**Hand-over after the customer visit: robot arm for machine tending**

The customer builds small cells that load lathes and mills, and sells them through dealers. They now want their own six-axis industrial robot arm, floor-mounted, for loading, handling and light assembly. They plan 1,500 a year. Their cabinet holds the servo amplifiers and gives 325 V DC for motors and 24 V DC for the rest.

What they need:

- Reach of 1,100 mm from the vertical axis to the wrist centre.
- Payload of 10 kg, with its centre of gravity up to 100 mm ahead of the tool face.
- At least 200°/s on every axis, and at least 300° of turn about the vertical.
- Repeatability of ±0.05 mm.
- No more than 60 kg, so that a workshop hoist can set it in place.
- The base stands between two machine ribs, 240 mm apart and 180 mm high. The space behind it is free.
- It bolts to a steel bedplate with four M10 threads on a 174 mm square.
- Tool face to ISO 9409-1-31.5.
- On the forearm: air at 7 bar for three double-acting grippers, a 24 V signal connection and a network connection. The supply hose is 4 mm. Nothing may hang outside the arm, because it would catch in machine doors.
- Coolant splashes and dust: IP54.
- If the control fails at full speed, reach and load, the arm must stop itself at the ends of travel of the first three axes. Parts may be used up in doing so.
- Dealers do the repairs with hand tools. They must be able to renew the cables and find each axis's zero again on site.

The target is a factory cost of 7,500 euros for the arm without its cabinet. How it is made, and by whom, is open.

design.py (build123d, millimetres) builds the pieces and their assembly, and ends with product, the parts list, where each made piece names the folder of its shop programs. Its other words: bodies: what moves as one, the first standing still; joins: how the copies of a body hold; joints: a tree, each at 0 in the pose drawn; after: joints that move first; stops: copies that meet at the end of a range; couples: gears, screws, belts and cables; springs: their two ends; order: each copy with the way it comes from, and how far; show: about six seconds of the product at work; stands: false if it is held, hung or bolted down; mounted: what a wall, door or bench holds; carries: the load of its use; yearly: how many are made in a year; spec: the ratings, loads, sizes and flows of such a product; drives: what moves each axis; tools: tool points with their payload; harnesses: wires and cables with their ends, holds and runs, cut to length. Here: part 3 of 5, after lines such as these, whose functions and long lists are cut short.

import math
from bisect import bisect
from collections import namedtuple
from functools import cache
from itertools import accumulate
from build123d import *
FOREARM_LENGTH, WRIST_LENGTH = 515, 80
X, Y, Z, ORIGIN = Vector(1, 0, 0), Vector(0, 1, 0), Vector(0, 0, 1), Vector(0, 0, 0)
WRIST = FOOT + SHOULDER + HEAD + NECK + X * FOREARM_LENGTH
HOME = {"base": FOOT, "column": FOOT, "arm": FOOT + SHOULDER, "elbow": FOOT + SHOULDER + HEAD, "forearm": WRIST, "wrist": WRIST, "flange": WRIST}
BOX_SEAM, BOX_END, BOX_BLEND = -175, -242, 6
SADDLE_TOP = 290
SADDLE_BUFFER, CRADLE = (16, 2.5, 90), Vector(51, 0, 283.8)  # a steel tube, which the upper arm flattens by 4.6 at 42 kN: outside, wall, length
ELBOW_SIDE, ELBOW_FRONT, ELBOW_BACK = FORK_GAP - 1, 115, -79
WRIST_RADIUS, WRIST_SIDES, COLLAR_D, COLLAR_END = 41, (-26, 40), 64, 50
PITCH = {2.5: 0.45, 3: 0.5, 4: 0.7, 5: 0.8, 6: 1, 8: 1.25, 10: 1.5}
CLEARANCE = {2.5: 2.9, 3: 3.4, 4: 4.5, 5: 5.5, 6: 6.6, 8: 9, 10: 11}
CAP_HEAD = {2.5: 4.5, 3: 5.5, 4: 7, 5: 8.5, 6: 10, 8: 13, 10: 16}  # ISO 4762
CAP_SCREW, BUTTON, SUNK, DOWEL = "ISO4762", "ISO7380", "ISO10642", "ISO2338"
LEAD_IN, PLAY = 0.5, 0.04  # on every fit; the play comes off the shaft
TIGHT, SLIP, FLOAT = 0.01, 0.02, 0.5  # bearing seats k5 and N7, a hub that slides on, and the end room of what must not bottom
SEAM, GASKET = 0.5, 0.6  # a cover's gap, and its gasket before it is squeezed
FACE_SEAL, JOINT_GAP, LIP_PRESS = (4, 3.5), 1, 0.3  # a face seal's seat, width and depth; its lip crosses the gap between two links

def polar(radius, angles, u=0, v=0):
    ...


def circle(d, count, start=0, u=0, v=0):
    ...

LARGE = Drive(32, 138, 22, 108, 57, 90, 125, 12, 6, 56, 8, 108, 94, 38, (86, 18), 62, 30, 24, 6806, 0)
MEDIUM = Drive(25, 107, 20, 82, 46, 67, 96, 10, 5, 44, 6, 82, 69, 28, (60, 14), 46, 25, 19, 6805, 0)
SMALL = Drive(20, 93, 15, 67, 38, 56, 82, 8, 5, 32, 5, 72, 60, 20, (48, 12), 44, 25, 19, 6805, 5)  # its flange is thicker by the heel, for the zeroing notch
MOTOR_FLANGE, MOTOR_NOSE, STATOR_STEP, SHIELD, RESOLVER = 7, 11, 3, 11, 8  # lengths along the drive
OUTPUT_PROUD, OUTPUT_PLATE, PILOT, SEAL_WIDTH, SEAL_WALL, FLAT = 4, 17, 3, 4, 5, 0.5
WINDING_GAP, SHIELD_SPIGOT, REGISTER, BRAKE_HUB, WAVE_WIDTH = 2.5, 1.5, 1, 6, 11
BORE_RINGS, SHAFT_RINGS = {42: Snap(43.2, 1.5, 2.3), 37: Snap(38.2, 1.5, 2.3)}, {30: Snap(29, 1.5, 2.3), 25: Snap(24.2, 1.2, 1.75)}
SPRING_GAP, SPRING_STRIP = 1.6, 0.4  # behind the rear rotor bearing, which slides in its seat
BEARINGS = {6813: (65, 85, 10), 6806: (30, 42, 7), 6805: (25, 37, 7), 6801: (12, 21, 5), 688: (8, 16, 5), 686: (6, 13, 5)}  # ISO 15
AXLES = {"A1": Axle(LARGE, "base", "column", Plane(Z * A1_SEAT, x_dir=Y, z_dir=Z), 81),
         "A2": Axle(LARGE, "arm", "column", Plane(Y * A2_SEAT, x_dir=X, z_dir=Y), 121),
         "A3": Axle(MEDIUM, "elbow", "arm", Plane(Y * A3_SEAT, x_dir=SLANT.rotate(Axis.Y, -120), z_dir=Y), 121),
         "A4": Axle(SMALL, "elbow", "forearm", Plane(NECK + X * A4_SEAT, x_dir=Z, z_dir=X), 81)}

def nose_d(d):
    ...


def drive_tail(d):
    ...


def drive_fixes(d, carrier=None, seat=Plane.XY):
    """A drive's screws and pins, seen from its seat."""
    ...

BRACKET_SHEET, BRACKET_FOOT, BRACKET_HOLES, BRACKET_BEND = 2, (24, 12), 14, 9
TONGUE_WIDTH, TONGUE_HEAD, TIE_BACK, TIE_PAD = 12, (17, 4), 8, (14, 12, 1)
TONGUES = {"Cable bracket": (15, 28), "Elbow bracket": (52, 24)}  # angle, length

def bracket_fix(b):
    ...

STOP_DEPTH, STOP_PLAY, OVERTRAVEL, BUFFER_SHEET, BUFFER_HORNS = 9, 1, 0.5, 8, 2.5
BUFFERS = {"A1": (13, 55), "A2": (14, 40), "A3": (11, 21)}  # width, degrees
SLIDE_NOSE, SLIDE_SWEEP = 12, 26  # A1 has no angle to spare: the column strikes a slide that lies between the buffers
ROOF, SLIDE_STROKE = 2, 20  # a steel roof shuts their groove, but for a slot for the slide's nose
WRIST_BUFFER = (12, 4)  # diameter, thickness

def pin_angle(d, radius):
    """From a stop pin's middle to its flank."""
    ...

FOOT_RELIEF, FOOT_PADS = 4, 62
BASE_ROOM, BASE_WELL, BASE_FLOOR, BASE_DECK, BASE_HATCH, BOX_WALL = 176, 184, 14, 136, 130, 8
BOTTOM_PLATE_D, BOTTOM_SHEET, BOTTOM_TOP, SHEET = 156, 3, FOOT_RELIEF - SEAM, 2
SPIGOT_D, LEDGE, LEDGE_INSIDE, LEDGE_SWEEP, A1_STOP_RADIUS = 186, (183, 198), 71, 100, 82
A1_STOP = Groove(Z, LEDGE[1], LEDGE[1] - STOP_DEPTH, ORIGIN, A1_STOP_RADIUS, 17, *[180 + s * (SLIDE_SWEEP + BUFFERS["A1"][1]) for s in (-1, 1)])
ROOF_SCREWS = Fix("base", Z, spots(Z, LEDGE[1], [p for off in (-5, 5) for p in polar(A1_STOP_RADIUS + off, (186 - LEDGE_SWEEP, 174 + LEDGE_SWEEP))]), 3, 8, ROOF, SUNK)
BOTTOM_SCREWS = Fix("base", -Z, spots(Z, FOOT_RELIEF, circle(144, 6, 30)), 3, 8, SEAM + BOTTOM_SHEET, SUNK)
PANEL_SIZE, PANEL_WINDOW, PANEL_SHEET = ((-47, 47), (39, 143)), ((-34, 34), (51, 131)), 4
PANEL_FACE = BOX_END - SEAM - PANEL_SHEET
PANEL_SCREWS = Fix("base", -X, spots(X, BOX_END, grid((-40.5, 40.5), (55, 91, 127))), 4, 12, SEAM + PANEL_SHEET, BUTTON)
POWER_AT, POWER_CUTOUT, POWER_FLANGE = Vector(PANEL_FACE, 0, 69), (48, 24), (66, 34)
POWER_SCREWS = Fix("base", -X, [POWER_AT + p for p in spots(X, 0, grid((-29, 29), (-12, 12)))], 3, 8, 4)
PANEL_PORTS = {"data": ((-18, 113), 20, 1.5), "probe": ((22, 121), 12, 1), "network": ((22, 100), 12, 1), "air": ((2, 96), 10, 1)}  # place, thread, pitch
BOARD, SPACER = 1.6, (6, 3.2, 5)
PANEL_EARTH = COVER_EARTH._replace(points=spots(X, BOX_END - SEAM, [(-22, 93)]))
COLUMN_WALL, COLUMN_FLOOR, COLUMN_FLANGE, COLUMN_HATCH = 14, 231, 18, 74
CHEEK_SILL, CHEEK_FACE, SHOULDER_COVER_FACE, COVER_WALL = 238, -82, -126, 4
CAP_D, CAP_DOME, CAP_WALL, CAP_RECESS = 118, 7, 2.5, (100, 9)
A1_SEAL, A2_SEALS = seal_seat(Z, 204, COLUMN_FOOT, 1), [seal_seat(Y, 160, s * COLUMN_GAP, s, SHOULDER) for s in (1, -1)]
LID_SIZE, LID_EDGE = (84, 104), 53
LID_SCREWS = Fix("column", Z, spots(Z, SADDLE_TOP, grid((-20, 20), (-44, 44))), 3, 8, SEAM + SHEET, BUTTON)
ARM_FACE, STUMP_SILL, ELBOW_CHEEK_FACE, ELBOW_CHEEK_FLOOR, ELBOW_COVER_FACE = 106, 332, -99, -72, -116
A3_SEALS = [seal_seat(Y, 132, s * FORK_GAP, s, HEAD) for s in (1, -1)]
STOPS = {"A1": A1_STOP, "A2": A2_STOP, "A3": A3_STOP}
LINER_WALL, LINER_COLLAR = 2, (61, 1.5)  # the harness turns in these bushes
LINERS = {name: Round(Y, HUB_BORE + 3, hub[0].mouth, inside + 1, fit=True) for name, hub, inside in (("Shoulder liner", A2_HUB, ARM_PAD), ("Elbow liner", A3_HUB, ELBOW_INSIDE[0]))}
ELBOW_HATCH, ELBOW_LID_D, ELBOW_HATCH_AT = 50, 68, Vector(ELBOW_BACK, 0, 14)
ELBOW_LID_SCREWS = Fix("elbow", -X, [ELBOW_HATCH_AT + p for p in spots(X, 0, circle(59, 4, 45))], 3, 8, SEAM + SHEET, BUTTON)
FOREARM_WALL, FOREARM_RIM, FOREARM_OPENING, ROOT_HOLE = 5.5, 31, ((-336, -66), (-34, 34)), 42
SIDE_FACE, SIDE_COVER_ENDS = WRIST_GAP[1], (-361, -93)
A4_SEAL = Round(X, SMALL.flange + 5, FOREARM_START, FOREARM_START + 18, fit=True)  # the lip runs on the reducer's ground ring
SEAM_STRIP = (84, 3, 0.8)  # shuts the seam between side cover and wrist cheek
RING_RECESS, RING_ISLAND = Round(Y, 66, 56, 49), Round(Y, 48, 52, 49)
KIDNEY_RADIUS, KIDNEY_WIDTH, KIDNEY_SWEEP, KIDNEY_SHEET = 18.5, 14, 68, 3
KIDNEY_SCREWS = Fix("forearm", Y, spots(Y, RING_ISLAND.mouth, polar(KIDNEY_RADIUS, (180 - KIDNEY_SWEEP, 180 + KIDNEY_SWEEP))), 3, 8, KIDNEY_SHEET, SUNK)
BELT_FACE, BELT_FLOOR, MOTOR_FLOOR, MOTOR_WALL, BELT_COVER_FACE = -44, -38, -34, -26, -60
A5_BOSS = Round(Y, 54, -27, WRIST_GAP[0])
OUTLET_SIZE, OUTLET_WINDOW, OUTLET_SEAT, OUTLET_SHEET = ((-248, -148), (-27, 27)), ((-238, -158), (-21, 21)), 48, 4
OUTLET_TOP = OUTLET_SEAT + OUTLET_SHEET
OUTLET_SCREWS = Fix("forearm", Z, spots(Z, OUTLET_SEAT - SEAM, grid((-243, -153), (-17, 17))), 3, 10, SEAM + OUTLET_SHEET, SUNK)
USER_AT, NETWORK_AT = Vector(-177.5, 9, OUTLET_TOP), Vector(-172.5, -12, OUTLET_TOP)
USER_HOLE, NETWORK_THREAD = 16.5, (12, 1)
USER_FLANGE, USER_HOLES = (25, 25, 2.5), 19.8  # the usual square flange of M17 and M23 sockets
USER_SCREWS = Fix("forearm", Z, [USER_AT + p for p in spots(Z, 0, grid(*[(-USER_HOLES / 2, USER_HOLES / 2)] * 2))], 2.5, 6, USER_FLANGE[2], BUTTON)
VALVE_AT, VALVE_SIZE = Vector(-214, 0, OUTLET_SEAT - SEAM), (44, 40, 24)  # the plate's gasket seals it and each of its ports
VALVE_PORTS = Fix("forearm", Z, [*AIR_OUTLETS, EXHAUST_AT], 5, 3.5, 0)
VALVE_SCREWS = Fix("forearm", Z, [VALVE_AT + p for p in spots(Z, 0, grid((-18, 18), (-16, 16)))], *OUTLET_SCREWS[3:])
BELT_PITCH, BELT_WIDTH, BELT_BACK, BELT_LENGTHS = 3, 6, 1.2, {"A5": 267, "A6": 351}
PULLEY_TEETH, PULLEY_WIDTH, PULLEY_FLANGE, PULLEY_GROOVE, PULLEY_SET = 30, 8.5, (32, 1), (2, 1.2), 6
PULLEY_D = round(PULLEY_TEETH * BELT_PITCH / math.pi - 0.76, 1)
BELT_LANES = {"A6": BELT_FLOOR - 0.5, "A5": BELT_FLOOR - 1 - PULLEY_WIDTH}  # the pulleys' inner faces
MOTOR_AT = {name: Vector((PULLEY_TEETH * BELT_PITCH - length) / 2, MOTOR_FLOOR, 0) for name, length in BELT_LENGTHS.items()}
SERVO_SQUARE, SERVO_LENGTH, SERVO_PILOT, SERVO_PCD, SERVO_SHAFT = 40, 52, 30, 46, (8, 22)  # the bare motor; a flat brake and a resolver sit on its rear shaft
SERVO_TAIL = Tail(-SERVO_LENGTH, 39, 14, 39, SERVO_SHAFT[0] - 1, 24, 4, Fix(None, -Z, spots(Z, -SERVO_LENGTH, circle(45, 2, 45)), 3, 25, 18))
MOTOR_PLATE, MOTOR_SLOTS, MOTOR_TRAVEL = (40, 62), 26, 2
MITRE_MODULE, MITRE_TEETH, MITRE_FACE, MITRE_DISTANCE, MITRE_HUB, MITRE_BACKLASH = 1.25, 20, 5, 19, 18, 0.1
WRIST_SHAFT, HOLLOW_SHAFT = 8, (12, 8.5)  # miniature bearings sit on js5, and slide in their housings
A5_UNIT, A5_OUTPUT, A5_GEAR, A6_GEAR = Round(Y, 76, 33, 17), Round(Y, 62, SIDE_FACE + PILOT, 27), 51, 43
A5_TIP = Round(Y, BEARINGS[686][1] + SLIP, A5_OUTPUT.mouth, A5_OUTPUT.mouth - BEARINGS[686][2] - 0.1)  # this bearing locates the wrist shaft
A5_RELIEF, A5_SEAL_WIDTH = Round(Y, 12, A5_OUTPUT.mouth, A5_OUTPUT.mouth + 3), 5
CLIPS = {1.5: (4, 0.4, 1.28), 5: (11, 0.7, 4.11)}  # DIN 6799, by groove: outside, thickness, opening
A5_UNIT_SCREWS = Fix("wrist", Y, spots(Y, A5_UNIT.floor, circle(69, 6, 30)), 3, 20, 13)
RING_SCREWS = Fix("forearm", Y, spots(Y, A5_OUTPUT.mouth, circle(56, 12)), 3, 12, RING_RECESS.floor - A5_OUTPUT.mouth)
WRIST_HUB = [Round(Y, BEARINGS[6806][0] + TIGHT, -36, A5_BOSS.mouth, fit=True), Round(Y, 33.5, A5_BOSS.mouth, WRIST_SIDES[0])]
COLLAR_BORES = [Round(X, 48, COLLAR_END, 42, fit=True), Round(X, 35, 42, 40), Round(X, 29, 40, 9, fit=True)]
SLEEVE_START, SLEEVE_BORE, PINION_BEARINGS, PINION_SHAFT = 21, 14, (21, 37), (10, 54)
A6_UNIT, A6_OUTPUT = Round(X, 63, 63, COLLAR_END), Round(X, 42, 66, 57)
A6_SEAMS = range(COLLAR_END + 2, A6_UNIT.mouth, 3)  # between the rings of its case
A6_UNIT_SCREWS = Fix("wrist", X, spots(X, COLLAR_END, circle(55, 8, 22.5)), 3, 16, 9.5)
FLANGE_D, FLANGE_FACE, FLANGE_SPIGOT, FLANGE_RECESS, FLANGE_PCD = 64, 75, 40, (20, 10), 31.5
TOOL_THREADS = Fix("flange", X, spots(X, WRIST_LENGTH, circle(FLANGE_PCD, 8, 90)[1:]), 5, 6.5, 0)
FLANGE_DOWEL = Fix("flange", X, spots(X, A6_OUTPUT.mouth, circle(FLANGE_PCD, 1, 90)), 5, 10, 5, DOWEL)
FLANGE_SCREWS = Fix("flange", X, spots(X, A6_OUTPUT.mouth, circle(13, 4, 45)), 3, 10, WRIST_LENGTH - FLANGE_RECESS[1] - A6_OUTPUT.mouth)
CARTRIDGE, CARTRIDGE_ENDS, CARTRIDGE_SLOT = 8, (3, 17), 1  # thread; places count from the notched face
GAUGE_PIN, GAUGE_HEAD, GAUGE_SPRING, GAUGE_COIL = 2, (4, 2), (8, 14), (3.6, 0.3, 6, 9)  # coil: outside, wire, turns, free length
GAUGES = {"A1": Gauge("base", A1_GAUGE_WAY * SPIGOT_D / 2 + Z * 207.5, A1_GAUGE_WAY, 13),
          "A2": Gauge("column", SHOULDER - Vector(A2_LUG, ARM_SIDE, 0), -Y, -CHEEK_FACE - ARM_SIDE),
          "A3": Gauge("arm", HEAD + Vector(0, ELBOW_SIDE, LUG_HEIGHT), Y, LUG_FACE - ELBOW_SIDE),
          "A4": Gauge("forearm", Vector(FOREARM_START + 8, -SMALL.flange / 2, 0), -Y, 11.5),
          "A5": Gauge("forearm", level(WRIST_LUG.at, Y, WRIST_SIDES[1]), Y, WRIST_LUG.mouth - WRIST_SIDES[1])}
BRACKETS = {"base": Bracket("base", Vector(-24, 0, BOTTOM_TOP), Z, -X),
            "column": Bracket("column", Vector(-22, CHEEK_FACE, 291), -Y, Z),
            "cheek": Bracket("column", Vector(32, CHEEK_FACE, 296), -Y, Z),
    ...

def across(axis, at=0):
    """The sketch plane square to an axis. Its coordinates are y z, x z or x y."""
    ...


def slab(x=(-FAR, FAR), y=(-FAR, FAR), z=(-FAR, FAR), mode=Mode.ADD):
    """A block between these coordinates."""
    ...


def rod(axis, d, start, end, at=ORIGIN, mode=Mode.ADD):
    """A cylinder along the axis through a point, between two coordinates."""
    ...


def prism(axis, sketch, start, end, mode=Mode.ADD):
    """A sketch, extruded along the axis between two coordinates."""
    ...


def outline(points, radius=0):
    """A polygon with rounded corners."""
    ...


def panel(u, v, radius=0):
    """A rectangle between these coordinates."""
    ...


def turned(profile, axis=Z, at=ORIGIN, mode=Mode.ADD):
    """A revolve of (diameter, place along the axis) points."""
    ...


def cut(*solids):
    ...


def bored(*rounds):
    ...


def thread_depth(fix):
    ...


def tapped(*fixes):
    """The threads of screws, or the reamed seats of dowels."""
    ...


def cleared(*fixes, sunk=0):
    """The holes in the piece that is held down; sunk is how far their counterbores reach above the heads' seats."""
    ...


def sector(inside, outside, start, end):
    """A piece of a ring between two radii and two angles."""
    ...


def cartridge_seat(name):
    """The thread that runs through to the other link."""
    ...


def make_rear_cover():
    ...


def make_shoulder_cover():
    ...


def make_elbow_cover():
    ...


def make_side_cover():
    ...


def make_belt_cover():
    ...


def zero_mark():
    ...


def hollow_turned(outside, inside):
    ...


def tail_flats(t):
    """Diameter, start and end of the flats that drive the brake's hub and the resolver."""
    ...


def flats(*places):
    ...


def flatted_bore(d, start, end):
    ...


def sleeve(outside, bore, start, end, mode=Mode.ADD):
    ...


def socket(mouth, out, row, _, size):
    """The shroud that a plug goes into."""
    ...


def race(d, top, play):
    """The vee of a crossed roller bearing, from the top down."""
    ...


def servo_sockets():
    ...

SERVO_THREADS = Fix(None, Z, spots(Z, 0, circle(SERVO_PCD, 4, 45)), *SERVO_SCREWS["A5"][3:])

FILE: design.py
@cache
def make_servo():
    half = (-SERVO_SQUARE / 2, SERVO_SQUARE / 2)
    with BuildPart() as servo:
        prism(Z, panel(half, half, 3), -SERVO_LENGTH, 0)
        rod(Z, SERVO_PILOT, 0, SHEET)
        rod(Z, SERVO_SHAFT[0] + 0.1, -SERVO_LENGTH, SHEET, mode=Mode.SUBTRACT)
        rod(Z, SERVO_TAIL.pilot, -SERVO_LENGTH, REGISTER + 0.2 - SERVO_LENGTH, mode=Mode.SUBTRACT)
        tapped(SERVO_THREADS, SERVO_TAIL.screws)
        socket(*servo_sockets()["motor"])
    return servo.part


@cache
def make_servo_shaft():
    (d, end), (hub, resolver) = SERVO_SHAFT, tail_flats(SERVO_TAIL)
    with BuildPart() as shaft:
        rod(Z, d, hub[1], end)
        rod(Z, hub[0] - PLAY, *hub[1:])
        rod(Z, resolver[0] - PLAY, *resolver[1:])
        flats((d, 5, end), hub, resolver)
    return shaft.part


def pulley_rim(start):
    """From the flange to the open side."""
    flange, thickness = PULLEY_FLANGE
    return [(flange, start), (flange, start + thickness), (PULLEY_D, start + thickness), (PULLEY_D, start + PULLEY_WIDTH)]


def tooth_gaps(start):
    width, depth = PULLEY_GROOVE
    with BuildSketch(Plane.XY.offset(start + PULLEY_FLANGE[1])) as gaps:
        with PolarLocations(PULLEY_D / 2 - depth + 2, PULLEY_TEETH):
            SlotOverall(4, width)
    extrude(gaps.sketch, PULLEY_WIDTH, mode=Mode.SUBTRACT)


@cache
def make_pulley():
    with BuildPart() as pulley:
        hollow_turned(pulley_rim(0), [(WRIST_SHAFT + SLIP, 0), (WRIST_SHAFT + SLIP, PULLEY_WIDTH)])
        tooth_gaps(0)
        rod(X, 3, 0, PULLEY_D, Z * PULLEY_SET, Mode.SUBTRACT)
    return pulley.part


@cache
def make_belt(name):
    with BuildPart() as belt:
        with BuildSketch():
            SlotCenterToCenter(-MOTOR_AT[name].X, PULLEY_D + 2 * BELT_BACK)
            SlotCenterToCenter(-MOTOR_AT[name].X, PULLEY_D, mode=Mode.SUBTRACT)
        extrude(amount=BELT_WIDTH / 2, both=True)
    return belt.part


@cache
def make_mitre_gear(bore):
    """Straight teeth after Tredgold, with the cone's apex at the origin."""
    m, r, s = MITRE_MODULE, MITRE_MODULE * MITRE_TEETH / 2, math.sqrt(0.5)
    cone, angle = r / s, math.radians(20)
    toe = 1 - MITRE_FACE / cone
    tip, heel = (r + s * m, r - s * m), (r - 1.6 * s * m, r + 1.6 * s * m)

    def flank(height, side):
        at = math.acos(min(cone * math.cos(angle) / (cone + height), 1))
        half = (math.pi * m / 2 + MITRE_BACKLASH) / (2 * cone) + math.tan(at) - at - math.tan(angle) + angle
        return (cone + height) * math.cos(half) - cone, side * (cone + height) * math.sin(half)

    with BuildPart() as gap:
        for k in (toe - 0.1, 1.1):
            with BuildSketch(Plane((k * r, 0, k * r), x_dir=(1, 0, -1), z_dir=(1, 0, 1))):
                with BuildLine():
                    sides = [[Vector(flank(h * m, side)) * k for h in (-1.25, -0.8, 0.2, 1.2)] for side in (1, -1)]
                    for side in sides:
                        ThreePointArc(*side[1:])
                    Polyline(sides[0][1], sides[0][0], sides[1][0], sides[1][1])
                    Line(sides[0][3], sides[1][3])
                make_face()
        loft(ruled=True)
    with BuildPart() as gear:
        turned([(0, toe * heel[1]), (2 * toe * heel[0], toe * heel[1]), (2 * toe * tip[0], toe * tip[1]), (2 * tip[0], tip[1]), (2 * heel[0], heel[1]), (MITRE_HUB, heel[1]),
                (MITRE_HUB, MITRE_DISTANCE - 1), (bore + 2.5, MITRE_DISTANCE - 1), (bore + 2.5, MITRE_DISTANCE), (0, MITRE_DISTANCE)])
        with PolarLocations(0, MITRE_TEETH):
            cut(gap.part)
        flatted_bore(bore + PLAY, 0, MITRE_DISTANCE - 1)
        rod(Z, bore + PLAY, MITRE_DISTANCE - 1, MITRE_DISTANCE, mode=Mode.SUBTRACT)
    return gear.part


def eased(d, start, end):
    """A length of shaft with a lead-in at both ends."""
    return [(d - 0.6, start), (d, start + 0.3), (d, end - 0.3), (d - 0.6, end)]


def wrist_shaft_profile():
    """From the clip behind its locating bearing, through the wave generator and the hollow shaft, to the pulley."""
    tip, _, width = BEARINGS[686]
    shoulder, end = -A5_TIP.floor, PULLEY_WIDTH - BELT_LANES["A5"]
    outside = [*eased(tip, shoulder - width - 2.3, 0)[:2], (tip, shoulder), *eased(WRIST_SHAFT, shoulder, end)]
    return outside, [], [(WRIST_SHAFT, -A5_UNIT.floor, shoulder), (WRIST_SHAFT, -BELT_LANES["A5"], end)]


def hollow_shaft_profile():
    """One piece with its pulley, in whose end the wrist shaft's outer bearing sits."""
    (d, bore), (_, ring, width), start, shoulder = HOLLOW_SHAFT, BEARINGS[688], PINION_SHAFT[0], -WRIST_HUB[0].mouth
    rim = pulley_rim(-BELT_LANES["A6"])
    end = rim[-1][1]
    return ([*eased(d + TIGHT, start, 0)[:2], (d + TIGHT, shoulder), (d + 2.5, shoulder), (d + 2.5, rim[0][1]), *rim],
            [(bore, start), (bore, end - width - 1), (ring - 2, end - width - 1), (ring - 2, end - width), (ring + SLIP, end - width), (ring + SLIP, end - 0.3), (ring + 0.6, end)],
            [(d, MITRE_DISTANCE - 1, start)])


def pinion_shaft_profile():
    collar = (COLLAR_BORES[0].floor, PINION_SHAFT[1] - 9)
    outside = [*eased(WRIST_SHAFT, *PINION_SHAFT)[:2], (WRIST_SHAFT, collar[0]), (10, collar[0]), (10, collar[1]), (WRIST_SHAFT, collar[1]), *eased(WRIST_SHAFT, *PINION_SHAFT)[2:]]
    return outside, [], [(WRIST_SHAFT, MITRE_DISTANCE - 1, PINION_SHAFT[0]), (WRIST_SHAFT, collar[1], PINION_SHAFT[1])]


WRIST_SHAFTS = {"Wrist shaft": wrist_shaft_profile(), "Hollow shaft": hollow_shaft_profile(), "Pinion shaft": pinion_shaft_profile()}  # outside, inside, flats
SHAFT_GROOVE = (5, -A5_OUTPUT.mouth - 0.8, -A5_OUTPUT.mouth)  # diameter, start, end


@cache
def make_shaft(name):
    outside, inside, flatted = WRIST_SHAFTS[name]
    with BuildPart() as shaft:
        hollow_turned(outside, inside or [(0, outside[0][1]), (0, outside[-1][1])])
        flats(*flatted)
        if name == "Wrist shaft":
            sleeve(WRIST_SHAFT, *SHAFT_GROOVE, Mode.SUBTRACT)
        if name == "Hollow shaft":
            tooth_gaps(-BELT_LANES["A6"])
    return shaft.part


def pinion_sleeve_profile():
    """A bearing goes in from each end, up to the web. The pinion is bonded on last and takes up their end play."""
    _, collar, seat = COLLAR_BORES
    d, ring, web = seat.d - PLAY, BEARINGS[688][1] + SLIP / 2, (PINION_BEARINGS[0] + BEARINGS[688][2], PINION_BEARINGS[1])
    return ([(d - 1, SLEEVE_START), (d, SLEEVE_START + LEAD_IN), (d, collar.floor), (collar.d - 1, collar.floor), (collar.d - 1, collar.mouth)],
            [(ring + 0.6, SLEEVE_START), (ring, SLEEVE_START + 0.3), (ring, web[0]), (SLEEVE_BORE, web[0]), (SLEEVE_BORE, web[1]), (ring, web[1]), (ring, collar.mouth - 0.3), (ring + 0.6, collar.mouth)])


@cache
def make_pinion_sleeve():
    with BuildPart() as bush:
        hollow_turned(*pinion_sleeve_profile())
    return bush.part


@cache
def make_a5_reducer():
    low, top, inner = A5_UNIT.floor, A5_UNIT.mouth, A5_OUTPUT.d - 8
    with BuildPart() as housing:
        turned([(14.1, low), (A5_UNIT.d - 1, low), (A5_UNIT.d - PLAY, low + LEAD_IN), (A5_UNIT.d - PLAY, top), (inner + 0.1, top), *race(inner, top + 2, 0.1),
                (inner + 0.1, top - 7.5), (A5_GEAR + 0.2, top - 7.5), (A5_GEAR + 0.2, low + 2), (14.1, low + 2)], Y)
        cleared(A5_UNIT_SCREWS)
        turned([(A5_UNIT.d - 13, top), (A5_UNIT.d, top), (A5_UNIT.d, low + A5_UNIT_SCREWS.grip), (A5_UNIT.d - 13, low + A5_UNIT_SCREWS.grip)], Y, mode=Mode.SUBTRACT)
    return housing.part


@cache
def make_a5_flexspline():
    top, d, inner = A5_UNIT.mouth, A5_OUTPUT.d - PLAY, A5_OUTPUT.d - 8
    with BuildPart() as output:
        turned([(11, A5_OUTPUT.mouth), (d - 1, A5_OUTPUT.mouth), (d, A5_OUTPUT.mouth - 1), (d, top + 0.5), (inner, top + 0.5), *race(inner, top + 2, 0), (A5_GEAR, top - 7),
                (A5_GEAR, A5_UNIT.floor + 2.5), (A5_GEAR - 1, A5_UNIT.floor + 2.5), (A5_GEAR - 1, A5_OUTPUT.floor), (11, A5_OUTPUT.floor)], Y)
        bored(A5_TIP)
        tapped(RING_SCREWS)
    return output.part


@cache
def make_a5_wave_generator():
    start, end = -A5_UNIT.floor, 1 - A5_OUTPUT.floor
    with BuildPart() as wave:
        rod(Z, A5_GEAR - 1.2, end, start - 2.5)
        rod(Z, 14, end, start)
        flatted_bore(WRIST_SHAFT + PLAY, end, start)
    return wave.part


@cache
def make_a6_reducer():
    spigot, top, out = COLLAR_BORES[0], A6_UNIT.mouth, A6_OUTPUT.d
    back = spigot.floor + FLOAT
    with BuildPart() as housing:
        turned([(13, back), (spigot.d - 1, back), (spigot.d - PLAY, back + LEAD_IN), (spigot.d - PLAY, COLLAR_END), (A6_UNIT.d, COLLAR_END),
                *[p for x in A6_SEAMS for p in ((A6_UNIT.d, x - 0.3), (A6_UNIT.d - 0.6, x), (A6_UNIT.d, x + 0.3))], (A6_UNIT.d, top),
                *race(out, top + 3, 0.1), (out + 0.1, top - 6.5), (A6_GEAR + 0.2, top - 6.5), (A6_GEAR + 0.2, back + 2), (13, back + 2)], X)
        cleared(A6_UNIT_SCREWS, sunk=5)
    return housing.part


@cache
def make_a6_flexspline():
    d, low = A6_OUTPUT.d - PLAY, COLLAR_BORES[0].floor + 3
    with BuildPart() as output:
        turned([(0, A6_OUTPUT.mouth), (d - 1, A6_OUTPUT.mouth), (d, A6_OUTPUT.mouth - LEAD_IN), *race(d, A6_UNIT.mouth + 3, 0), (d, A6_OUTPUT.floor - 1), (A6_GEAR, A6_OUTPUT.floor - 1),
                (A6_GEAR, low), (A6_GEAR - 1, low), (A6_GEAR - 1, A6_OUTPUT.floor - 2), (0, A6_OUTPUT.floor - 2)], X)
        tapped(FLANGE_SCREWS, FLANGE_DOWEL)
    return output.part


@cache
def make_a6_wave_generator():
    _, start, end = WRIST_SHAFTS["Pinion shaft"][2][1]
    with BuildPart() as wave:
        rod(Z, A6_GEAR - 1.2, start, end)
        flatted_bore(WRIST_SHAFT + PLAY, start, end)
    return wave.part


def tool_flange_profile():
    back, (recess, depth) = A6_UNIT.mouth + SEAM, FLANGE_RECESS
    outside = [(FLANGE_D - 1, back), (FLANGE_D, back + LEAD_IN), (FLANGE_D, FLANGE_FACE - 1), (FLANGE_D - 2, FLANGE_FACE), (FLANGE_SPIGOT, FLANGE_FACE),
               (FLANGE_SPIGOT, WRIST_LENGTH - LEAD_IN), (FLANGE_SPIGOT - 1, WRIST_LENGTH)]
    inside = [(A6_OUTPUT.d + 1, back), (A6_OUTPUT.d, back + LEAD_IN), (A6_OUTPUT.d, A6_OUTPUT.mouth), (0, A6_OUTPUT.mouth),
              (0, WRIST_LENGTH - depth), (recess, WRIST_LENGTH - depth), (recess, WRIST_LENGTH - LEAD_IN), (recess + 1, WRIST_LENGTH)]
    return outside, inside


@cache
def make_tool_flange():
    outside, inside = tool_flange_profile()
    with BuildPart() as flange:
        turned([*outside, *inside[::-1]], X)
        cleared(FLANGE_SCREWS, FLANGE_DOWEL._replace(grip=WRIST_LENGTH - A6_OUTPUT.mouth))
        tapped(TOOL_THREADS)
        zero_mark()
    return flange.part


# ================================================================ caps, plates, brackets, gaskets, boards
def cap_profile():
    """The inside of the dark cap, from its rim to its screw hole: locating lip, and a boss that reaches down to the web."""
    lip, top = CAP_RECESS[0] - 0.6, CAP_DOME - CAP_WALL
    return [(CAP_D, 0), (lip, 0), (lip - 0.4, -2.5), (lip - 3.2, -2.5), (lip - 4, 1)], [(11.4, top), (10.6, -CAP_RECESS[1]), (5.9, -CAP_RECESS[1]), (CLEARANCE[5], CAP_DOME), (11, CAP_DOME)]


@cache
def make_cap():
    rim, boss = ([(d / 2, z) for d, z in points] for points in cap_profile())
    with BuildPart() as cap:
        with BuildSketch(Plane.XZ):
            with BuildLine():
                edge = Polyline((CAP_D / 2 - 0.05, 1.6), *rim)
                Polyline(*boss)
                TangentArc(boss[0], rim[-1], tangent=(1, 0))
                TangentArc(boss[-1], edge @ 0, tangent=(1, 0))
            make_face()
        revolve(axis=Axis.Z)
    return cap.part


@cache
def make_bottom_plate():
    with BuildPart() as plate:
        rod(Z, BOTTOM_PLATE_D, BOTTOM_TOP - BOTTOM_SHEET, BOTTOM_TOP)
        cleared(BOTTOM_SCREWS)
        tapped(bracket_fix(BRACKETS["base"]))
    return plate.part


@cache
def make_saddle_lid():
    with BuildPart() as lid:
        with BuildSketch(across(Z, SADDLE_TOP + SEAM)):
            RectangleRounded(*LID_SIZE, 8)
        extrude(amount=SHEET)
        cleared(LID_SCREWS)
    return lid.part


@cache
def make_elbow_lid():
    with BuildPart() as lid:
        rod(X, ELBOW_LID_D, ELBOW_BACK - SEAM - SHEET, ELBOW_BACK - SEAM, ELBOW_HATCH_AT)
        cleared(ELBOW_LID_SCREWS)
    return lid.part


@cache
def make_connector_plate():
    with BuildPart() as plate:
        with BuildSketch(across(X, PANEL_FACE)):
            add(panel(*PANEL_SIZE, 14))
            with Locations((POWER_AT.Y, POWER_AT.Z)):
                RectangleRounded(*POWER_CUTOUT, 2, mode=Mode.SUBTRACT)
            for place, thread, _ in PANEL_PORTS.values():
                with Locations(place):
                    Circle(thread / 2, mode=Mode.SUBTRACT)
        extrude(amount=PANEL_SHEET)
        cleared(PANEL_SCREWS)
        tapped(POWER_SCREWS, PANEL_EARTH)
    return plate.part


@cache
def make_outlet_plate():
    (x0, x1), (y0, y1) = OUTLET_SIZE
    with BuildPart() as plate:
        prism(Z, panel((x0 + 0.3, x1 - 0.3), (y0 + 0.3, y1 - 0.3), 5.5), OUTLET_SEAT, OUTLET_TOP)
        for at, d in ((USER_AT, USER_HOLE), (NETWORK_AT, NETWORK_THREAD[0]), *[(p, f.size) for f in (VALVE_PORTS, USER_SCREWS) for p in f.points]):
            rod(Z, d, OUTLET_SEAT, OUTLET_TOP, at, Mode.SUBTRACT)
        cleared(OUTLET_SCREWS, VALVE_SCREWS)
    return plate.part


@cache
def make_kidney_plate():
    with BuildPart() as plate:
        with BuildSketch(across(Y, RING_ISLAND.mouth)):
            with BuildLine():
                path = CenterArc((0, 0), KIDNEY_RADIUS, 180 - KIDNEY_SWEEP, 2 * KIDNEY_SWEEP)
            SlotArc(path, KIDNEY_WIDTH)
        extrude(amount=KIDNEY_SHEET, dir=Y)
        cleared(KIDNEY_SCREWS)
    return plate.part


@cache
def make_motor_plate():
    with BuildPart() as plate:
        with BuildSketch():
            RectangleRounded(*MOTOR_PLATE, 4)
            Circle(SERVO_PILOT / 2 + 0.15, mode=Mode.SUBTRACT)
            with Locations((0, MOTOR_SLOTS), (0, -MOTOR_SLOTS)):
                SlotCenterToCenter(MOTOR_TRAVEL, CLEARANCE[4], mode=Mode.SUBTRACT)
        extrude(amount=SHEET)
        cleared(SERVO_THREADS)
    return plate.part


def tongue(name):
    """The plane of a bracket's tongue: on its underside where the bend ends, x along it."""
    angle = TONGUES[name][0]
    centre = Vector(BRACKET_BEND, 0, 2 * BRACKET_SHEET if angle > 0 else -BRACKET_SHEET)
    turn = Axis(centre, -Y)
    return Plane(centre + (Z * -centre.Z).rotate(Axis.Y, -angle), x_dir=X.rotate(Axis.Y, -angle), z_dir=Z.rotate(Axis.Y, -angle)), turn


def tongue_outline(length):
    neck, head = TONGUE_WIDTH / 2, TONGUE_HEAD[0] / 2
    half = [(0, neck), (length - TONGUE_HEAD[1], neck), (length - TONGUE_HEAD[1], head), (length, head)]
    return [*half, *[(x, -y) for x, y in half[::-1]]]


def bracket_foot():
    with BuildSketch() as foot:
        RectangleRounded(BRACKET_FOOT[1], BRACKET_FOOT[0], 2)
        Rectangle(BRACKET_BEND, TONGUE_WIDTH, align=(Align.MIN, Align.CENTER))
        with GridLocations(0, BRACKET_HOLES, 1, 2):
            Circle(CLEARANCE[3] / 2, mode=Mode.SUBTRACT)
    return foot.sketch


@cache
def make_bracket(name):
    (angle, length), (plane, turn) = TONGUES[name], tongue(name)
    with BuildPart() as bracket:
        extrude(bracket_foot(), BRACKET_SHEET)
        revolve(bracket.faces().sort_by(Axis.X)[-1], turn if angle > 0 else turn.reverse(), abs(angle))
        extrude(plane * outline(tongue_outline(length)), BRACKET_SHEET, dir=plane.z_dir)
    return bracket.part


GASKETS = {"Rear gasket": (make_rear_cover, X, BOX_SEAM, -1), "Panel gasket": (make_connector_plate, X, BOX_END, -1), "Shoulder gasket": (make_shoulder_cover, Y, CHEEK_FACE, -1),
           "Elbow gasket": (make_elbow_cover, Y, ELBOW_CHEEK_FACE, -1), "Side gasket": (make_side_cover, Y, SIDE_FACE, 1), "Belt gasket": (make_belt_cover, Y, BELT_FACE, -1),
           "Bottom gasket": (make_bottom_plate, Z, FOOT_RELIEF, -1), "Saddle gasket": (make_saddle_lid, Z, SADDLE_TOP, 1),
           "Hatch gasket": (make_elbow_lid, X, ELBOW_BACK, -1), "Outlet gasket": (make_outlet_plate, Z, OUTLET_SEAT - SEAM, 1)}
GASKET_WINDOWS = {"Panel gasket": (*PANEL_WINDOW, 8), "Outlet gasket": ((VALVE_AT.X + VALVE_SIZE[0] / 2, OUTLET_WINDOW[0][1]), OUTLET_WINDOW[1], 4)}
GASKET_HOLES = {"Bottom gasket": BASE_HATCH, "Saddle gasket": COLUMN_HATCH - 2, "Hatch gasket": ELBOW_HATCH}


@cache
def make_gasket(name):
    """Cut to the rim of its cover."""
    cover, axis, face, side = GASKETS[name]
    rim = cover().faces().filter_by(Axis(ORIGIN, axis)).filter_by(lambda f: abs(f.center().dot(axis) - face - side * SEAM) < 0.01).sort_by(SortBy.AREA)[-1]
    with BuildPart() as gasket:
        extrude(rim.moved(Pos(axis * -side * SEAM)), GASKET, dir=axis * side)
        if name in GASKET_WINDOWS:
            prism(axis, panel(*GASKET_WINDOWS[name]), face - 1, face + 1, Mode.SUBTRACT)
        if name in GASKET_HOLES:
            rod(axis, GASKET_HOLES[name], face - 1, face + 1, rim.bounding_box().center(), Mode.SUBTRACT)
    return gasket.part


@cache
def make_board(size, holes):
    with BuildPart() as board:
        with BuildSketch():
            Rectangle(*size)
            with GridLocations(*holes, 2, 2):
                Circle(SPACER[1] / 2, mode=Mode.SUBTRACT)
        extrude(amount=BOARD)
    return board.part


def liner_profile(name):
    """Along y, as it sits in its hub."""
    r, (collar, thick) = LINERS[name], LINER_COLLAR
    d, bore, start = r.d + 0.08, r.d - 2 * LINER_WALL, r.mouth - thick
    return ([(collar, start), (collar, r.mouth), (d, r.mouth), (d, r.floor - 1), (d - 0.6, r.floor)],
            [(bore + 4, start), (bore + 1.2, start + 0.6), (bore, start + 2), (bore, r.floor - 2), (bore + 1.6, r.floor)])


@cache
def make_liner(name):
    outside, inside = liner_profile(name)
    with BuildPart() as liner:
        turned([*outside, *inside[::-1]], Y)
    return liner.part


# ================================================================ end stops and zeroing cartridges
@cache
def make_stop_buffer(name):
    """Round at the groove's end; square where the slide strikes it, hollow where a pin does."""
    stop, (width, sweep) = STOPS[name], BUFFERS[name]
    pin = 0 if stop is A1_STOP else stop.width - STOP_PLAY
    with BuildPart() as buffer:
        with BuildSketch():
            add(sector(stop.radius - width, stop.radius + width, 0, sweep + BUFFER_HORNS * bool(pin)))
            with Locations((stop.radius, 0)):
                Circle(stop.width / 2 - 0.1)
            add(sector(stop.radius - width / 2, stop.radius + width / 2, -20, 90), mode=Mode.INTERSECT)
            if pin:
                with Locations(*polar(stop.radius, [sweep + pin_angle(pin, stop.radius)])):
                    Circle(pin / 2, mode=Mode.SUBTRACT)
        extrude(amount=BUFFER_SHEET / 2, both=True)
    return buffer.part


@cache
def make_stop_roof():
    """Its edges lie under the column's spigot, which backs it when a buffer swells."""
    with BuildPart() as roof:
        with BuildSketch(across(Z, LEDGE[1])) as plate:
            add(sector(LEDGE_INSIDE, SPIGOT_D / 2, 180 - LEDGE_SWEEP, 180 + LEDGE_SWEEP))
            fillet(plate.vertices(), 2)
            with BuildLine():
                path = CenterArc((0, 0), A1_STOP_RADIUS, 180 - SLIDE_STROKE, 2 * SLIDE_STROKE)
            SlotArc(path, SLIDE_NOSE + 2 * STOP_PLAY, mode=Mode.SUBTRACT)
        extrude(amount=ROOF, dir=Z)
        cleared(ROOF_SCREWS)
    return roof.part


@cache
def make_saddle_buffer():
    d, wall, length = SADDLE_BUFFER
    with BuildPart() as tube:
        sleeve(d, d - 2 * wall, -length / 2, length / 2)
    return tube.part


@cache
def make_stop_slide():
    half = A1_STOP.width / 2 - 0.3
    with BuildPart() as slide:
        extrude(sector(A1_STOP_RADIUS - half, A1_STOP_RADIUS + half, 0.1 - SLIDE_SWEEP, SLIDE_SWEEP - 0.1), STOP_DEPTH - 0.3, dir=Z)
        fillet(slide.edges().filter_by(Axis.Z), 1.5)
        rod(Z, SLIDE_NOSE, 1, 2 * STOP_DEPTH + ROOF, X * A1_STOP_RADIUS)
        fillet(slide.edges().filter_by(GeomType.CIRCLE).filter_by(lambda e: abs(e.radius - SLIDE_NOSE / 2) < 0.01), 0.8)
    return slide.part


def cartridge_profile():
    start, end = CARTRIDGE_ENDS
    return [(CARTRIDGE - 1.6, start), (CARTRIDGE, start + 0.8), (CARTRIDGE, end - 0.8), (CARTRIDGE - 1.6, end)]


@cache
def make_cartridge():
    (start, end), floor = CARTRIDGE_ENDS, GAUGE_SPRING[0]
    with BuildPart() as cartridge:
        hollow_turned(cartridge_profile(), [(GAUGE_PIN, start), (GAUGE_PIN, floor), (GAUGE_HEAD[0], floor), (GAUGE_HEAD[0], end)])
        slab(y=(-CARTRIDGE_SLOT / 2, CARTRIDGE_SLOT / 2), z=(end - CARTRIDGE_SLOT, end), mode=Mode.SUBTRACT)
    return cartridge.part


GAUGE_GROOVE = (1.5, CARTRIDGE_ENDS[0] - 0.4, CARTRIDGE_ENDS[0] + 0.1)  # diameter, start, end


def gauge_pin_profile():
    d, head, under = GAUGE_PIN - PLAY, GAUGE_HEAD[0] - 2 * PLAY, GAUGE_SPRING[1]
    return [(0.4, JOINT_GAP), (d, JOINT_GAP + 0.8), (d, under), (head, under), (head, under + GAUGE_HEAD[1])]


@cache
def make_gauge_pin():
    profile = gauge_pin_profile()
    with BuildPart() as pin:
        hollow_turned(profile, [(0, profile[0][1]), (0, profile[-1][1])])
        sleeve(GAUGE_PIN, *GAUGE_GROOVE, Mode.SUBTRACT)
    return pin.part


def make_gauge_spring():
    outside, wire, _, _ = GAUGE_COIL
    return make_ring(outside, outside - 2 * wire, GAUGE_SPRING[1] - GAUGE_SPRING[0])


# ================================================================ standard parts, sockets, valves
@cache
def make_screw(kind, d, length):
    key = {2.5: 1.5, 3: 2, 4: 2.5, 5: 3}[d] if kind != CAP_SCREW else {3: 2.5, 4: 3, 5: 4, 6: 5, 8: 6, 10: 8}[d]
    head = {CAP_SCREW: [(d, 0), (CAP_HEAD[d], 0), (CAP_HEAD[d], 0.9 * d), (0.9 * CAP_HEAD[d], d)],
            BUTTON: [(d, 0), (1.9 * d, 0), (1.9 * d, 0.08 * d), (1.72 * d, 0.22 * d), (0.8 * d, 0.55 * d)],
            SUNK: [(d, -0.62 * d), (2.24 * d, 0)], "ISO4026": [(d, 0)]}[kind]
    with BuildPart() as screw:
        turned([(0, -length), (0.77 * d, -length), (d, 0.12 * d - length), *head, (0, head[-1][1])])
        with BuildSketch(across(Z, head[-1][1])):
            RegularPolygon((d / 2 if kind == "ISO4026" else key) / 2, 6, major_radius=False)
        extrude(amount=-0.45 * d, mode=Mode.SUBTRACT)
    return screw.part


@cache
def make_dowel(d, length):
    with BuildPart() as dowel:
        rod(Z, d, 0, length)
        chamfer(dowel.edges().filter_by(GeomType.CIRCLE), d / 10)
    return dowel.part


@cache
def make_ring(outside, bore, width):
    with BuildPart() as ring:
        sleeve(outside, bore, 0, width)
    return ring.part


@cache
def make_bearing_ring(name, inner):
    bore, outside, width = BEARINGS[name]
    seat, edge, parting = (bore, 0.4, 0) if inner else (outside, -0.4, 0.1)
    parting += bore + 0.32 * (outside - bore)
    with BuildPart() as ring:
        turned([(seat + edge, 0), (seat, 0.2), (seat, width - 0.2), (seat + edge, width), (parting, width), (parting, 0.65 * width),
                (parting + 0.3 * width, width / 2), (parting, 0.35 * width), (parting, 0)])
    return ring.part


@cache
def make_wave_spring(name):
    """Three waves, pressed a little into their seat."""
    rise = (SPRING_GAP + 0.1 - SPRING_STRIP) / 2
    rims = [Edge.make_spline([Vector(u, v, rise * (1 - math.cos(3 * math.atan2(v, u)))) for u, v in circle(BEARINGS[name][1] - less, 24)], periodic=True) for less in (0.6, 7)]
    with BuildPart() as spring:
        extrude(Face.make_surface_from_curves(*rims), SPRING_STRIP, dir=Z)
    return spring.part


@cache
def make_clip(groove):
    outside, thickness, opening = CLIPS[groove]
    with BuildPart() as clip:
        sleeve(outside, groove, 0, thickness)
        slab(x=(-outside, 0), y=(-opening / 2, opening / 2), mode=Mode.SUBTRACT)
    return clip.part


@cache
def make_snap_ring(ring, side):
    """As it lies in the groove of a shaft (side 1) or of a bore (side -1)."""
    with BuildPart() as snap:
        extrude(sector(*sorted((ring.groove / 2, ring.groove / 2 + side * ring.width)), 12, 348), ring.thickness, dir=Z)
    return snap.part


@cache
def make_face_seal(d, height=FACE_SEAL[1] + JOINT_GAP):
    """A ring with a light lip, which leans outward against the other link's turned face."""
    bore, body, tip = d - 2 * FACE_SEAL[0], height - 2.2, height + LIP_PRESS
    with BuildPart() as seal:
        turned([(bore, 0), (d, 0), (d, body), (bore + 2.4, body), (d - 0.4, tip - 0.5), (d - 1.4, tip), (bore, body + 0.3)])
    return seal.part


@cache
def make_o_ring(d):
    with BuildPart() as ring:
        Torus((nose_d(d) + 5.5) / 2, 0.75)
    return ring.part


@cache
def make_tie_pad():
    with BuildPart() as pad:
        Box(*TIE_PAD, align=(Align.CENTER, Align.CENTER, Align.MIN))
    return pad.part


@cache
def make_seam_strip():
    with BuildPart() as strip:
        Box(*SEAM_STRIP, align=(Align.CENTER, Align.MIN, Align.MIN))
    return strip.part


@cache
def make_disc(d, length):
    with BuildPart() as disc:
        rod(Z, d, -length, 0)
    return disc.part


@cache
def make_fitting(thread, reach, d, height, bore, passage=0):
    """A round socket or an air fitting that screws into a plate."""
    with BuildPart() as fitting:
        turned([(passage, -reach), (thread, -reach), (thread, 0), (d - 1, 0), (d - 1, height - 0.5), (d - 2, height), (bore, height), (bore, 1), (passage, 1)])
        with BuildSketch():
            RegularPolygon(d / 2, 6, major_radius=False)
            Circle(d / 2 + 0.5, mode=Mode.INTERSECT)
            Circle(bore / 2, mode=Mode.SUBTRACT)
        extrude(amount=3)
    return fitting.part

@cache
def make_dust_cap(d, bore, skirt, height, pip=0):
    with BuildPart() as cap:
        turned([(0, 0), (bore - 0.08, 0), (bore - 0.08, -skirt), (d, -skirt), (d, height - 2), (d - 3, height - 0.7), (3, height), (0, height)])
        if pip:
            turned([(0, height - 1), (3, height - 1), (3, height + pip - 0.5), (2, height + pip), (0, height + pip)])
    return cap.part


@cache
def make_power_socket():
    with BuildPart() as housing:
        with BuildSketch():
            RectangleRounded(*POWER_FLANGE, 3)
        extrude(amount=POWER_SCREWS.grip)
        with BuildSketch(across(Z, -10)):
            RectangleRounded(POWER_CUTOUT[0] - 1, POWER_CUTOUT[1] - 1, 2)
        extrude(amount=24)
        with BuildSketch(across(Z, 2)):
            RectangleRounded(POWER_CUTOUT[0] - 5, POWER_CUTOUT[1] - 5, 1)
        extrude(amount=12, mode=Mode.SUBTRACT)
        cleared(POWER_SCREWS._replace(way=Z, points=[Vector(p.Y, p.Z - POWER_AT.Z, 0) for p in POWER_SCREWS.points]))
    return housing.part


@cache
def make_user_socket():
    with BuildPart() as housing:
        with BuildSketch():
            RectangleRounded(*USER_FLANGE[:2], 2.5)
        extrude(amount=USER_FLANGE[2])
        turned([(0, -8), (16, -8), (16, 0), (18, 0), (18, 19.5), (17, 20), (14, 20), (14, 4), (0, 4)])
        cleared(USER_SCREWS._replace(points=[p - USER_AT for p in USER_SCREWS.points]))
    return housing.part


VALVE_INLET = VALVE_AT + Vector(VALVE_SIZE[0] / 2, 0, 6 - VALVE_SIZE[2])
VALVE_SOCKET = VALVE_AT + Vector(-10, -12, -VALVE_SIZE[2] - 2.8)


@cache
def make_valve_block():
    with BuildPart() as block:
        with Locations(VALVE_AT):
            Box(*VALVE_SIZE, align=(Align.CENTER, Align.CENTER, Align.MAX))
        tapped(VALVE_SCREWS)
        for at in VALVE_PORTS.points:
            rod(Z, 4, VALVE_AT.Z - 6, VALVE_AT.Z, at, Mode.SUBTRACT)
        rod(X, 4, VALVE_INLET.X, VALVE_INLET.X - 12, VALVE_INLET, Mode.SUBTRACT)
        socket(VALVE_SOCKET, -X, Y, "JST PH 4", (10, 4.7, 4.5))
    return block.part


# ================================================================ the pieces, and the order in which they go together
CAST, BAR, ALU_SHEET, STEEL_SHEET, SHAFT_STEEL = "aluminium A356", "aluminium 6061-T6", "aluminium 5052-H32", "galvanised steel DX51D", "alloy steel 42CrMo4"  # links and cheeks are tempered T6
WHITE = "#ecebe9 paint"
PIECES, COPIES, JOINS, ORDER = {}, {}, [], []


def made(material, finish, *names, **more):
    for name in names:
        PIECES[name] = {"folder": name.lower().replace(" ", "_"), "material": material, "finish": finish, **more}


def bought(name, what, grams=None, material="steel", finish=None, **more):
    PIECES[name] = {"bought": what, **({"grams": grams, "material": material, "finish": material} if grams else {}), **({"finish": finish} if finish else {}), **more}


def threads(*fixes):
    return [{"male": False, "d": f.size, "pitch": PITCH[f.size], "from": p, "to": p - f.way * thread_depth(f)} for f in fixes for p in f.points]


def stud(d, pitch, length, start=0):
    return [{"male": True, "d": d, "pitch": pitch, "from": [0, 0, -start], "to": [0, 0, -length]}]


made(CAST, WHITE, "Rear cover", "Column", "Shoulder cover", "Elbow cheek", "Elbow cover", "Elbow housing", "Side cover", "Belt cover", "Wrist body")
for piece, axis in zip(("Base", "Shoulder cheek", "Upper arm", "Forearm", "Wrist cheek"), GAUGES):
    made(CAST, WHITE, piece, threads=threads(cartridge_seat(axis)))
made(ALU_SHEET, WHITE, "Saddle lid", "Elbow lid", "Connector plate", "Outlet plate")
made(ALU_SHEET, "aluminium", "Kidney plate")
made(STEEL_SHEET, "zinc steel", "Bottom plate", "Motor plate", *TONGUES)
made(BAR, "aluminium", "Pulley", "Pinion sleeve")
made(SHAFT_STEEL, "steel", *WRIST_SHAFTS, "Tool flange")
made(SHAFT_STEEL, "blackened steel", "Stop slide", "Stop roof", "Clamp ring 32", "Clamp ring 25", "Clamp ring 20")
made("aluminium 3003-H14", "aluminium", *[f"Stop buffer {name}" for name in STOPS])
made("structural steel S355", "zinc steel", "Saddle buffer")
made("stainless steel 303", "stainless steel", "Zeroing cartridge", threads=stud(CARTRIDGE, PITCH[CARTRIDGE], *[-z for z in CARTRIDGE_ENDS]))
made("stainless steel 303", "stainless steel", "Gauge pin")
made("stainless steel 304", "stainless steel", "Gauge spring")
made("ABS", "#2a2a2a plastic", "Cap")
made("acetal (POM)", "white plastic", "Guide tube 32", "Guide tube 20", *LINERS)
made("rubber NBR", "grey rubber", *GASKETS)
made("FR4", "green plastic", "Converter board", "IO board")


def bought_tail(size, t, rating, grams):
    brake, resolver = f"flat spring-applied holding brake {t.d}x{t.brake} with floating disc, {rating}", f"hollow-shaft resolver {t.resolver}x{RESOLVER}, 7 V 8 kHz"
    hub = f"hexagon hub for a holding brake, {t.seat + 5} across flats, flatted bore {t.seat}"
    for piece, what, weight in zip(("Brake", "Brake disc", "Brake hub", "Resolver", "Resolver rotor"), (brake, brake, hub, resolver, resolver), grams):
        bought(f"{piece} {size}", what, weight)


for d, motor, brake, grams in ((LARGE, "94x38, 1.6 kW, 3.3 Nm to 4600 rpm", "3.4 Nm", (930, 310, 1500, 1510, 260, 540, 60, 15, 115, 12)),
                               (MEDIUM, "69x28, 580 W, 1.2 Nm to 4600 rpm", "1.15 Nm", (370, 125, 720, 690, 140, 190, 21, 12, 62, 12)),
                               (SMALL, "60x20, 300 W, 0.55 Nm to 5200 rpm", "0.5 Nm", (200, 45, 440, 460, 80, 95, 11, 12, 50, 12))):
    motor = f"frameless AC servo motor {motor}, 325 V, with Pt1000 in the winding"
    reducer = f"hat-type strain wave reducer size {d.size}, high torque, hollow, sealed at its bore, with crossed roller bearing"
    made(BAR, "aluminium", f"Motor housing {d.size}", f"End shield {d.size}")
    made(SHAFT_STEEL, "steel", f"Rotor shaft {d.size}")
    bought(f"Stator {d.size}", motor, grams[0], finish="copper")
    bought(f"Rotor {d.size}", motor, grams[1])
    bought(f"Reducer {d.size}", reducer, grams[2], threads=threads(drive_fixes(d)["unit"]))
    bought(f"Circular spline {d.size}", reducer, grams[3], threads=threads(drive_fixes(d)["output"]))
    bought(f"Wave generator {d.size}", reducer, grams[4])
    bought_tail(d.size, drive_tail(d), f"{brake}, 24 V 8 W", grams[5:])
    bought(f"Wave spring {d.bearing}", f"wave spring washer for bearing bore {BEARINGS[d.bearing][1]}, {SPRING_STRIP} thick, 3 high when free", 1, "spring steel", "steel", flexible=True)
    bought(f"O-ring {d.size}", f"ORING {nose_d(d) + 4}x1.5")
    bought(f"Shaft seal {d.shaft}", f"radial shaft seal {d.shaft}x{d.shaft + 2 * SEAL_WALL}x{SEAL_WIDTH}", 4, "rubber NBR", "black rubber")
SNAP_GRAMS = {42: 3.1, 37: 2.8, 30: 2.4, 25: 1.2}
for kind, series, rings in (("Bore", "SB", BORE_RINGS), ("Shaft", "SW", SHAFT_RINGS)):
    for size, ring in rings.items():
        bought(f"{kind} ring {size}", f"snap ring {series} {size}, a circlip without lugs, {ring.thickness} thick", SNAP_GRAMS[size], "spring steel", "blackened steel", flexible=True)
for size, ratio, output, grams in ((20, 100, RING_SCREWS, (270, 310, 70)), (17, 50, FLANGE_SCREWS, (270, 135, 55))):
    reducer = f"flat strain wave reducer size {size}, {ratio}:1, with crossed roller bearing"
    bought(f"Flat reducer {size}", reducer, grams[0], finish=WHITE if size == 17 else None)
    bought(f"Flat flexspline {size}", reducer, grams[1], threads=threads(output))
    bought(f"Flat wave generator {size}", reducer, grams[2])
for name, (bore, outside, width) in BEARINGS.items():
    for ring, grams in (("Inner", {6813: 45}), ("Outer", {6813: 80})):
        bought(f"{ring} ring {name}", f"sealed ball bearing {name} {bore}x{outside}x{width}" if name in grams else f"BEARING {name}", grams.get(name))
SERVO = "AC servo motor 40 square with rear shaft and no feedback, 100 W, 0.32 Nm, 6000 rpm at most, 325 V, with Pt1000 in the winding"
bought("Servo", SERVO, 370, finish="black paint", threads=threads(SERVO_THREADS, SERVO_TAIL.screws))
bought("Servo shaft", SERVO, 35)
bought_tail("wrist", SERVO_TAIL, "0.32 Nm, 24 V 7 W", (80, 8, 4, 45, 4))
for name, length in BELT_LENGTHS.items():
    bought(f"Belt {name}", f"toothed belt HTD {length}-3M-{BELT_WIDTH}", 5, "rubber CR", "black rubber")
bought("Mitre wheel", f"hardened mitre gear m{MITRE_MODULE} z{MITRE_TEETH}, bore {HOLLOW_SHAFT[0]}", 16)
bought("Mitre pinion", f"hardened mitre gear m{MITRE_MODULE} z{MITRE_TEETH}, bore {WRIST_SHAFT}", 20)
bought("Bearing spacer", "precision spacer 12x14.5x7", 3)
bought("Shim", "precision spacer 8x10.5x2", 0.6)
bought("Set screw", "ISO4026 M3x6")
bought("Washer", "ISO7089 M10", finish="zinc steel")
bought("Earth washer", "toothed lock washer DIN 6797 A4.3", 0.2, finish="zinc steel")
bought("Spacer", "board spacer 6x3.2x5", 0.2, "PA6", "white plastic")
for name, d, grams in (("A1", A1_SEAL.d, 10), ("A2", A2_SEALS[0].d, 8), ("A3", A3_SEALS[0].d, 6), ("A5", A5_BOSS.d + 2 * FACE_SEAL[0], 5)):
    bought(f"Face seal {name}", f"axial lip seal (V-ring) {d - 2 * FACE_SEAL[0]}x{d}, 5 % under size when free", grams, "rubber NBR", "grey rubber")
bought("Forearm seal", f"radial shaft seal {SMALL.flange}x{A4_SEAL.d}x{SEAL_WIDTH}", 4, "rubber NBR", "black rubber")
bought("Wrist seal", f"radial shaft seal {A5_OUTPUT.d}x{A5_UNIT.d}x{A5_SEAL_WIDTH}", 12, "rubber NBR", "black rubber")
bought("Gauge clip", "DIN6799 1.5", flexible=True)
bought("Shaft clip", "DIN6799 5", flexible=True)
bought("Tie pad", "self-adhesive rubber pad 14x12x1", 0.2, "rubber EPDM", "black rubber")
bought("Wrist buffer", f"self-adhesive polyurethane buffer {WRIST_BUFFER[0]}x{WRIST_BUFFER[1]}, 70 Shore D", 0.5, "TPU", "white plastic")
bought("Seam strip", "self-adhesive EPDM foam strip 3x0.8", 0.1, "EPDM foam", "grey rubber")
bought("Root plug", f"rubber-covered sealing cap {ROOT_HOLE}x7", 10, "rubber NBR", "light grey rubber")
bought("Power socket", "rectangular bulkhead socket, 42 poles, 400 V 10 A", 140, "aluminium")
bought("Data socket", "M23 panel socket, 12 poles", 45, "brass", "chrome", threads=stud(20, 1.5, 8))
bought("Probe socket", "M12 panel socket, A-coded, 4 poles", 14, "brass", "chrome", threads=stud(12, 1, 8))
bought("Network socket", "M12 panel socket, D-coded, 4 poles and screen", 14, "brass", "chrome", threads=stud(12, 1, 8))
bought("User socket", "M17 panel socket with sealed square flange, 8 poles", 30, "brass", "chrome")
bought("Air inlet", "bulkhead push-in fitting M10x1 for 4 mm hose", 12, "brass", "chrome", threads=stud(10, 1, 8))
bought("Air outlet", "push-in fitting M5 for 4 mm hose", 3, "brass", "chrome", threads=stud(5, PITCH[5], VALVE_PORTS.length))
bought("Release collar", "push-in fitting M5 for 4 mm hose", 0.2, "acetal", "#1f6fe0 plastic")
bought("Silencer", "flat sintered silencer M5", 2, "brass", "chrome", threads=stud(5, PITCH[5], VALVE_PORTS.length))
bought("User dust cap", "push-on dust cap for M17 socket", 6, "PA6", "black plastic")
bought("Small dust cap", "push-on dust cap for M12 socket", 1, "PA6", "black plastic")
bought("Valve block", "flange-ported manifold with three 5/2 solenoid valves, 24 V 1 W, 7 bar", 110, "aluminium", threads=threads(VALVE_SCREWS))

HOME |= {f"{name} rotor": HOME[axle.carrier] for name, axle in AXLES.items()} | dict.fromkeys(("A5 input", "A5 rotor", "A6 input", "A6 mitre", "A6 rotor"), WRIST)
HOME |= {f"{name} gauge": HOME[g.body] for name, g in GAUGES.items()}


def new(piece, body, at=ORIGIN, way=Z, x_dir=None):
    """One more copy of a piece, at a point or on a plane of its link. Gives its name."""
    place = at if isinstance(at, Plane) else Plane(at, x_dir=x_dir, z_dir=way)
    COPIES.setdefault(piece, []).append((body, Location(HOME[body]) * place.location))
    return f"{piece}-{len(COPIES[piece])}"


def copies(piece, shape):
    return [place * shape for _, place in COPIES[piece]]
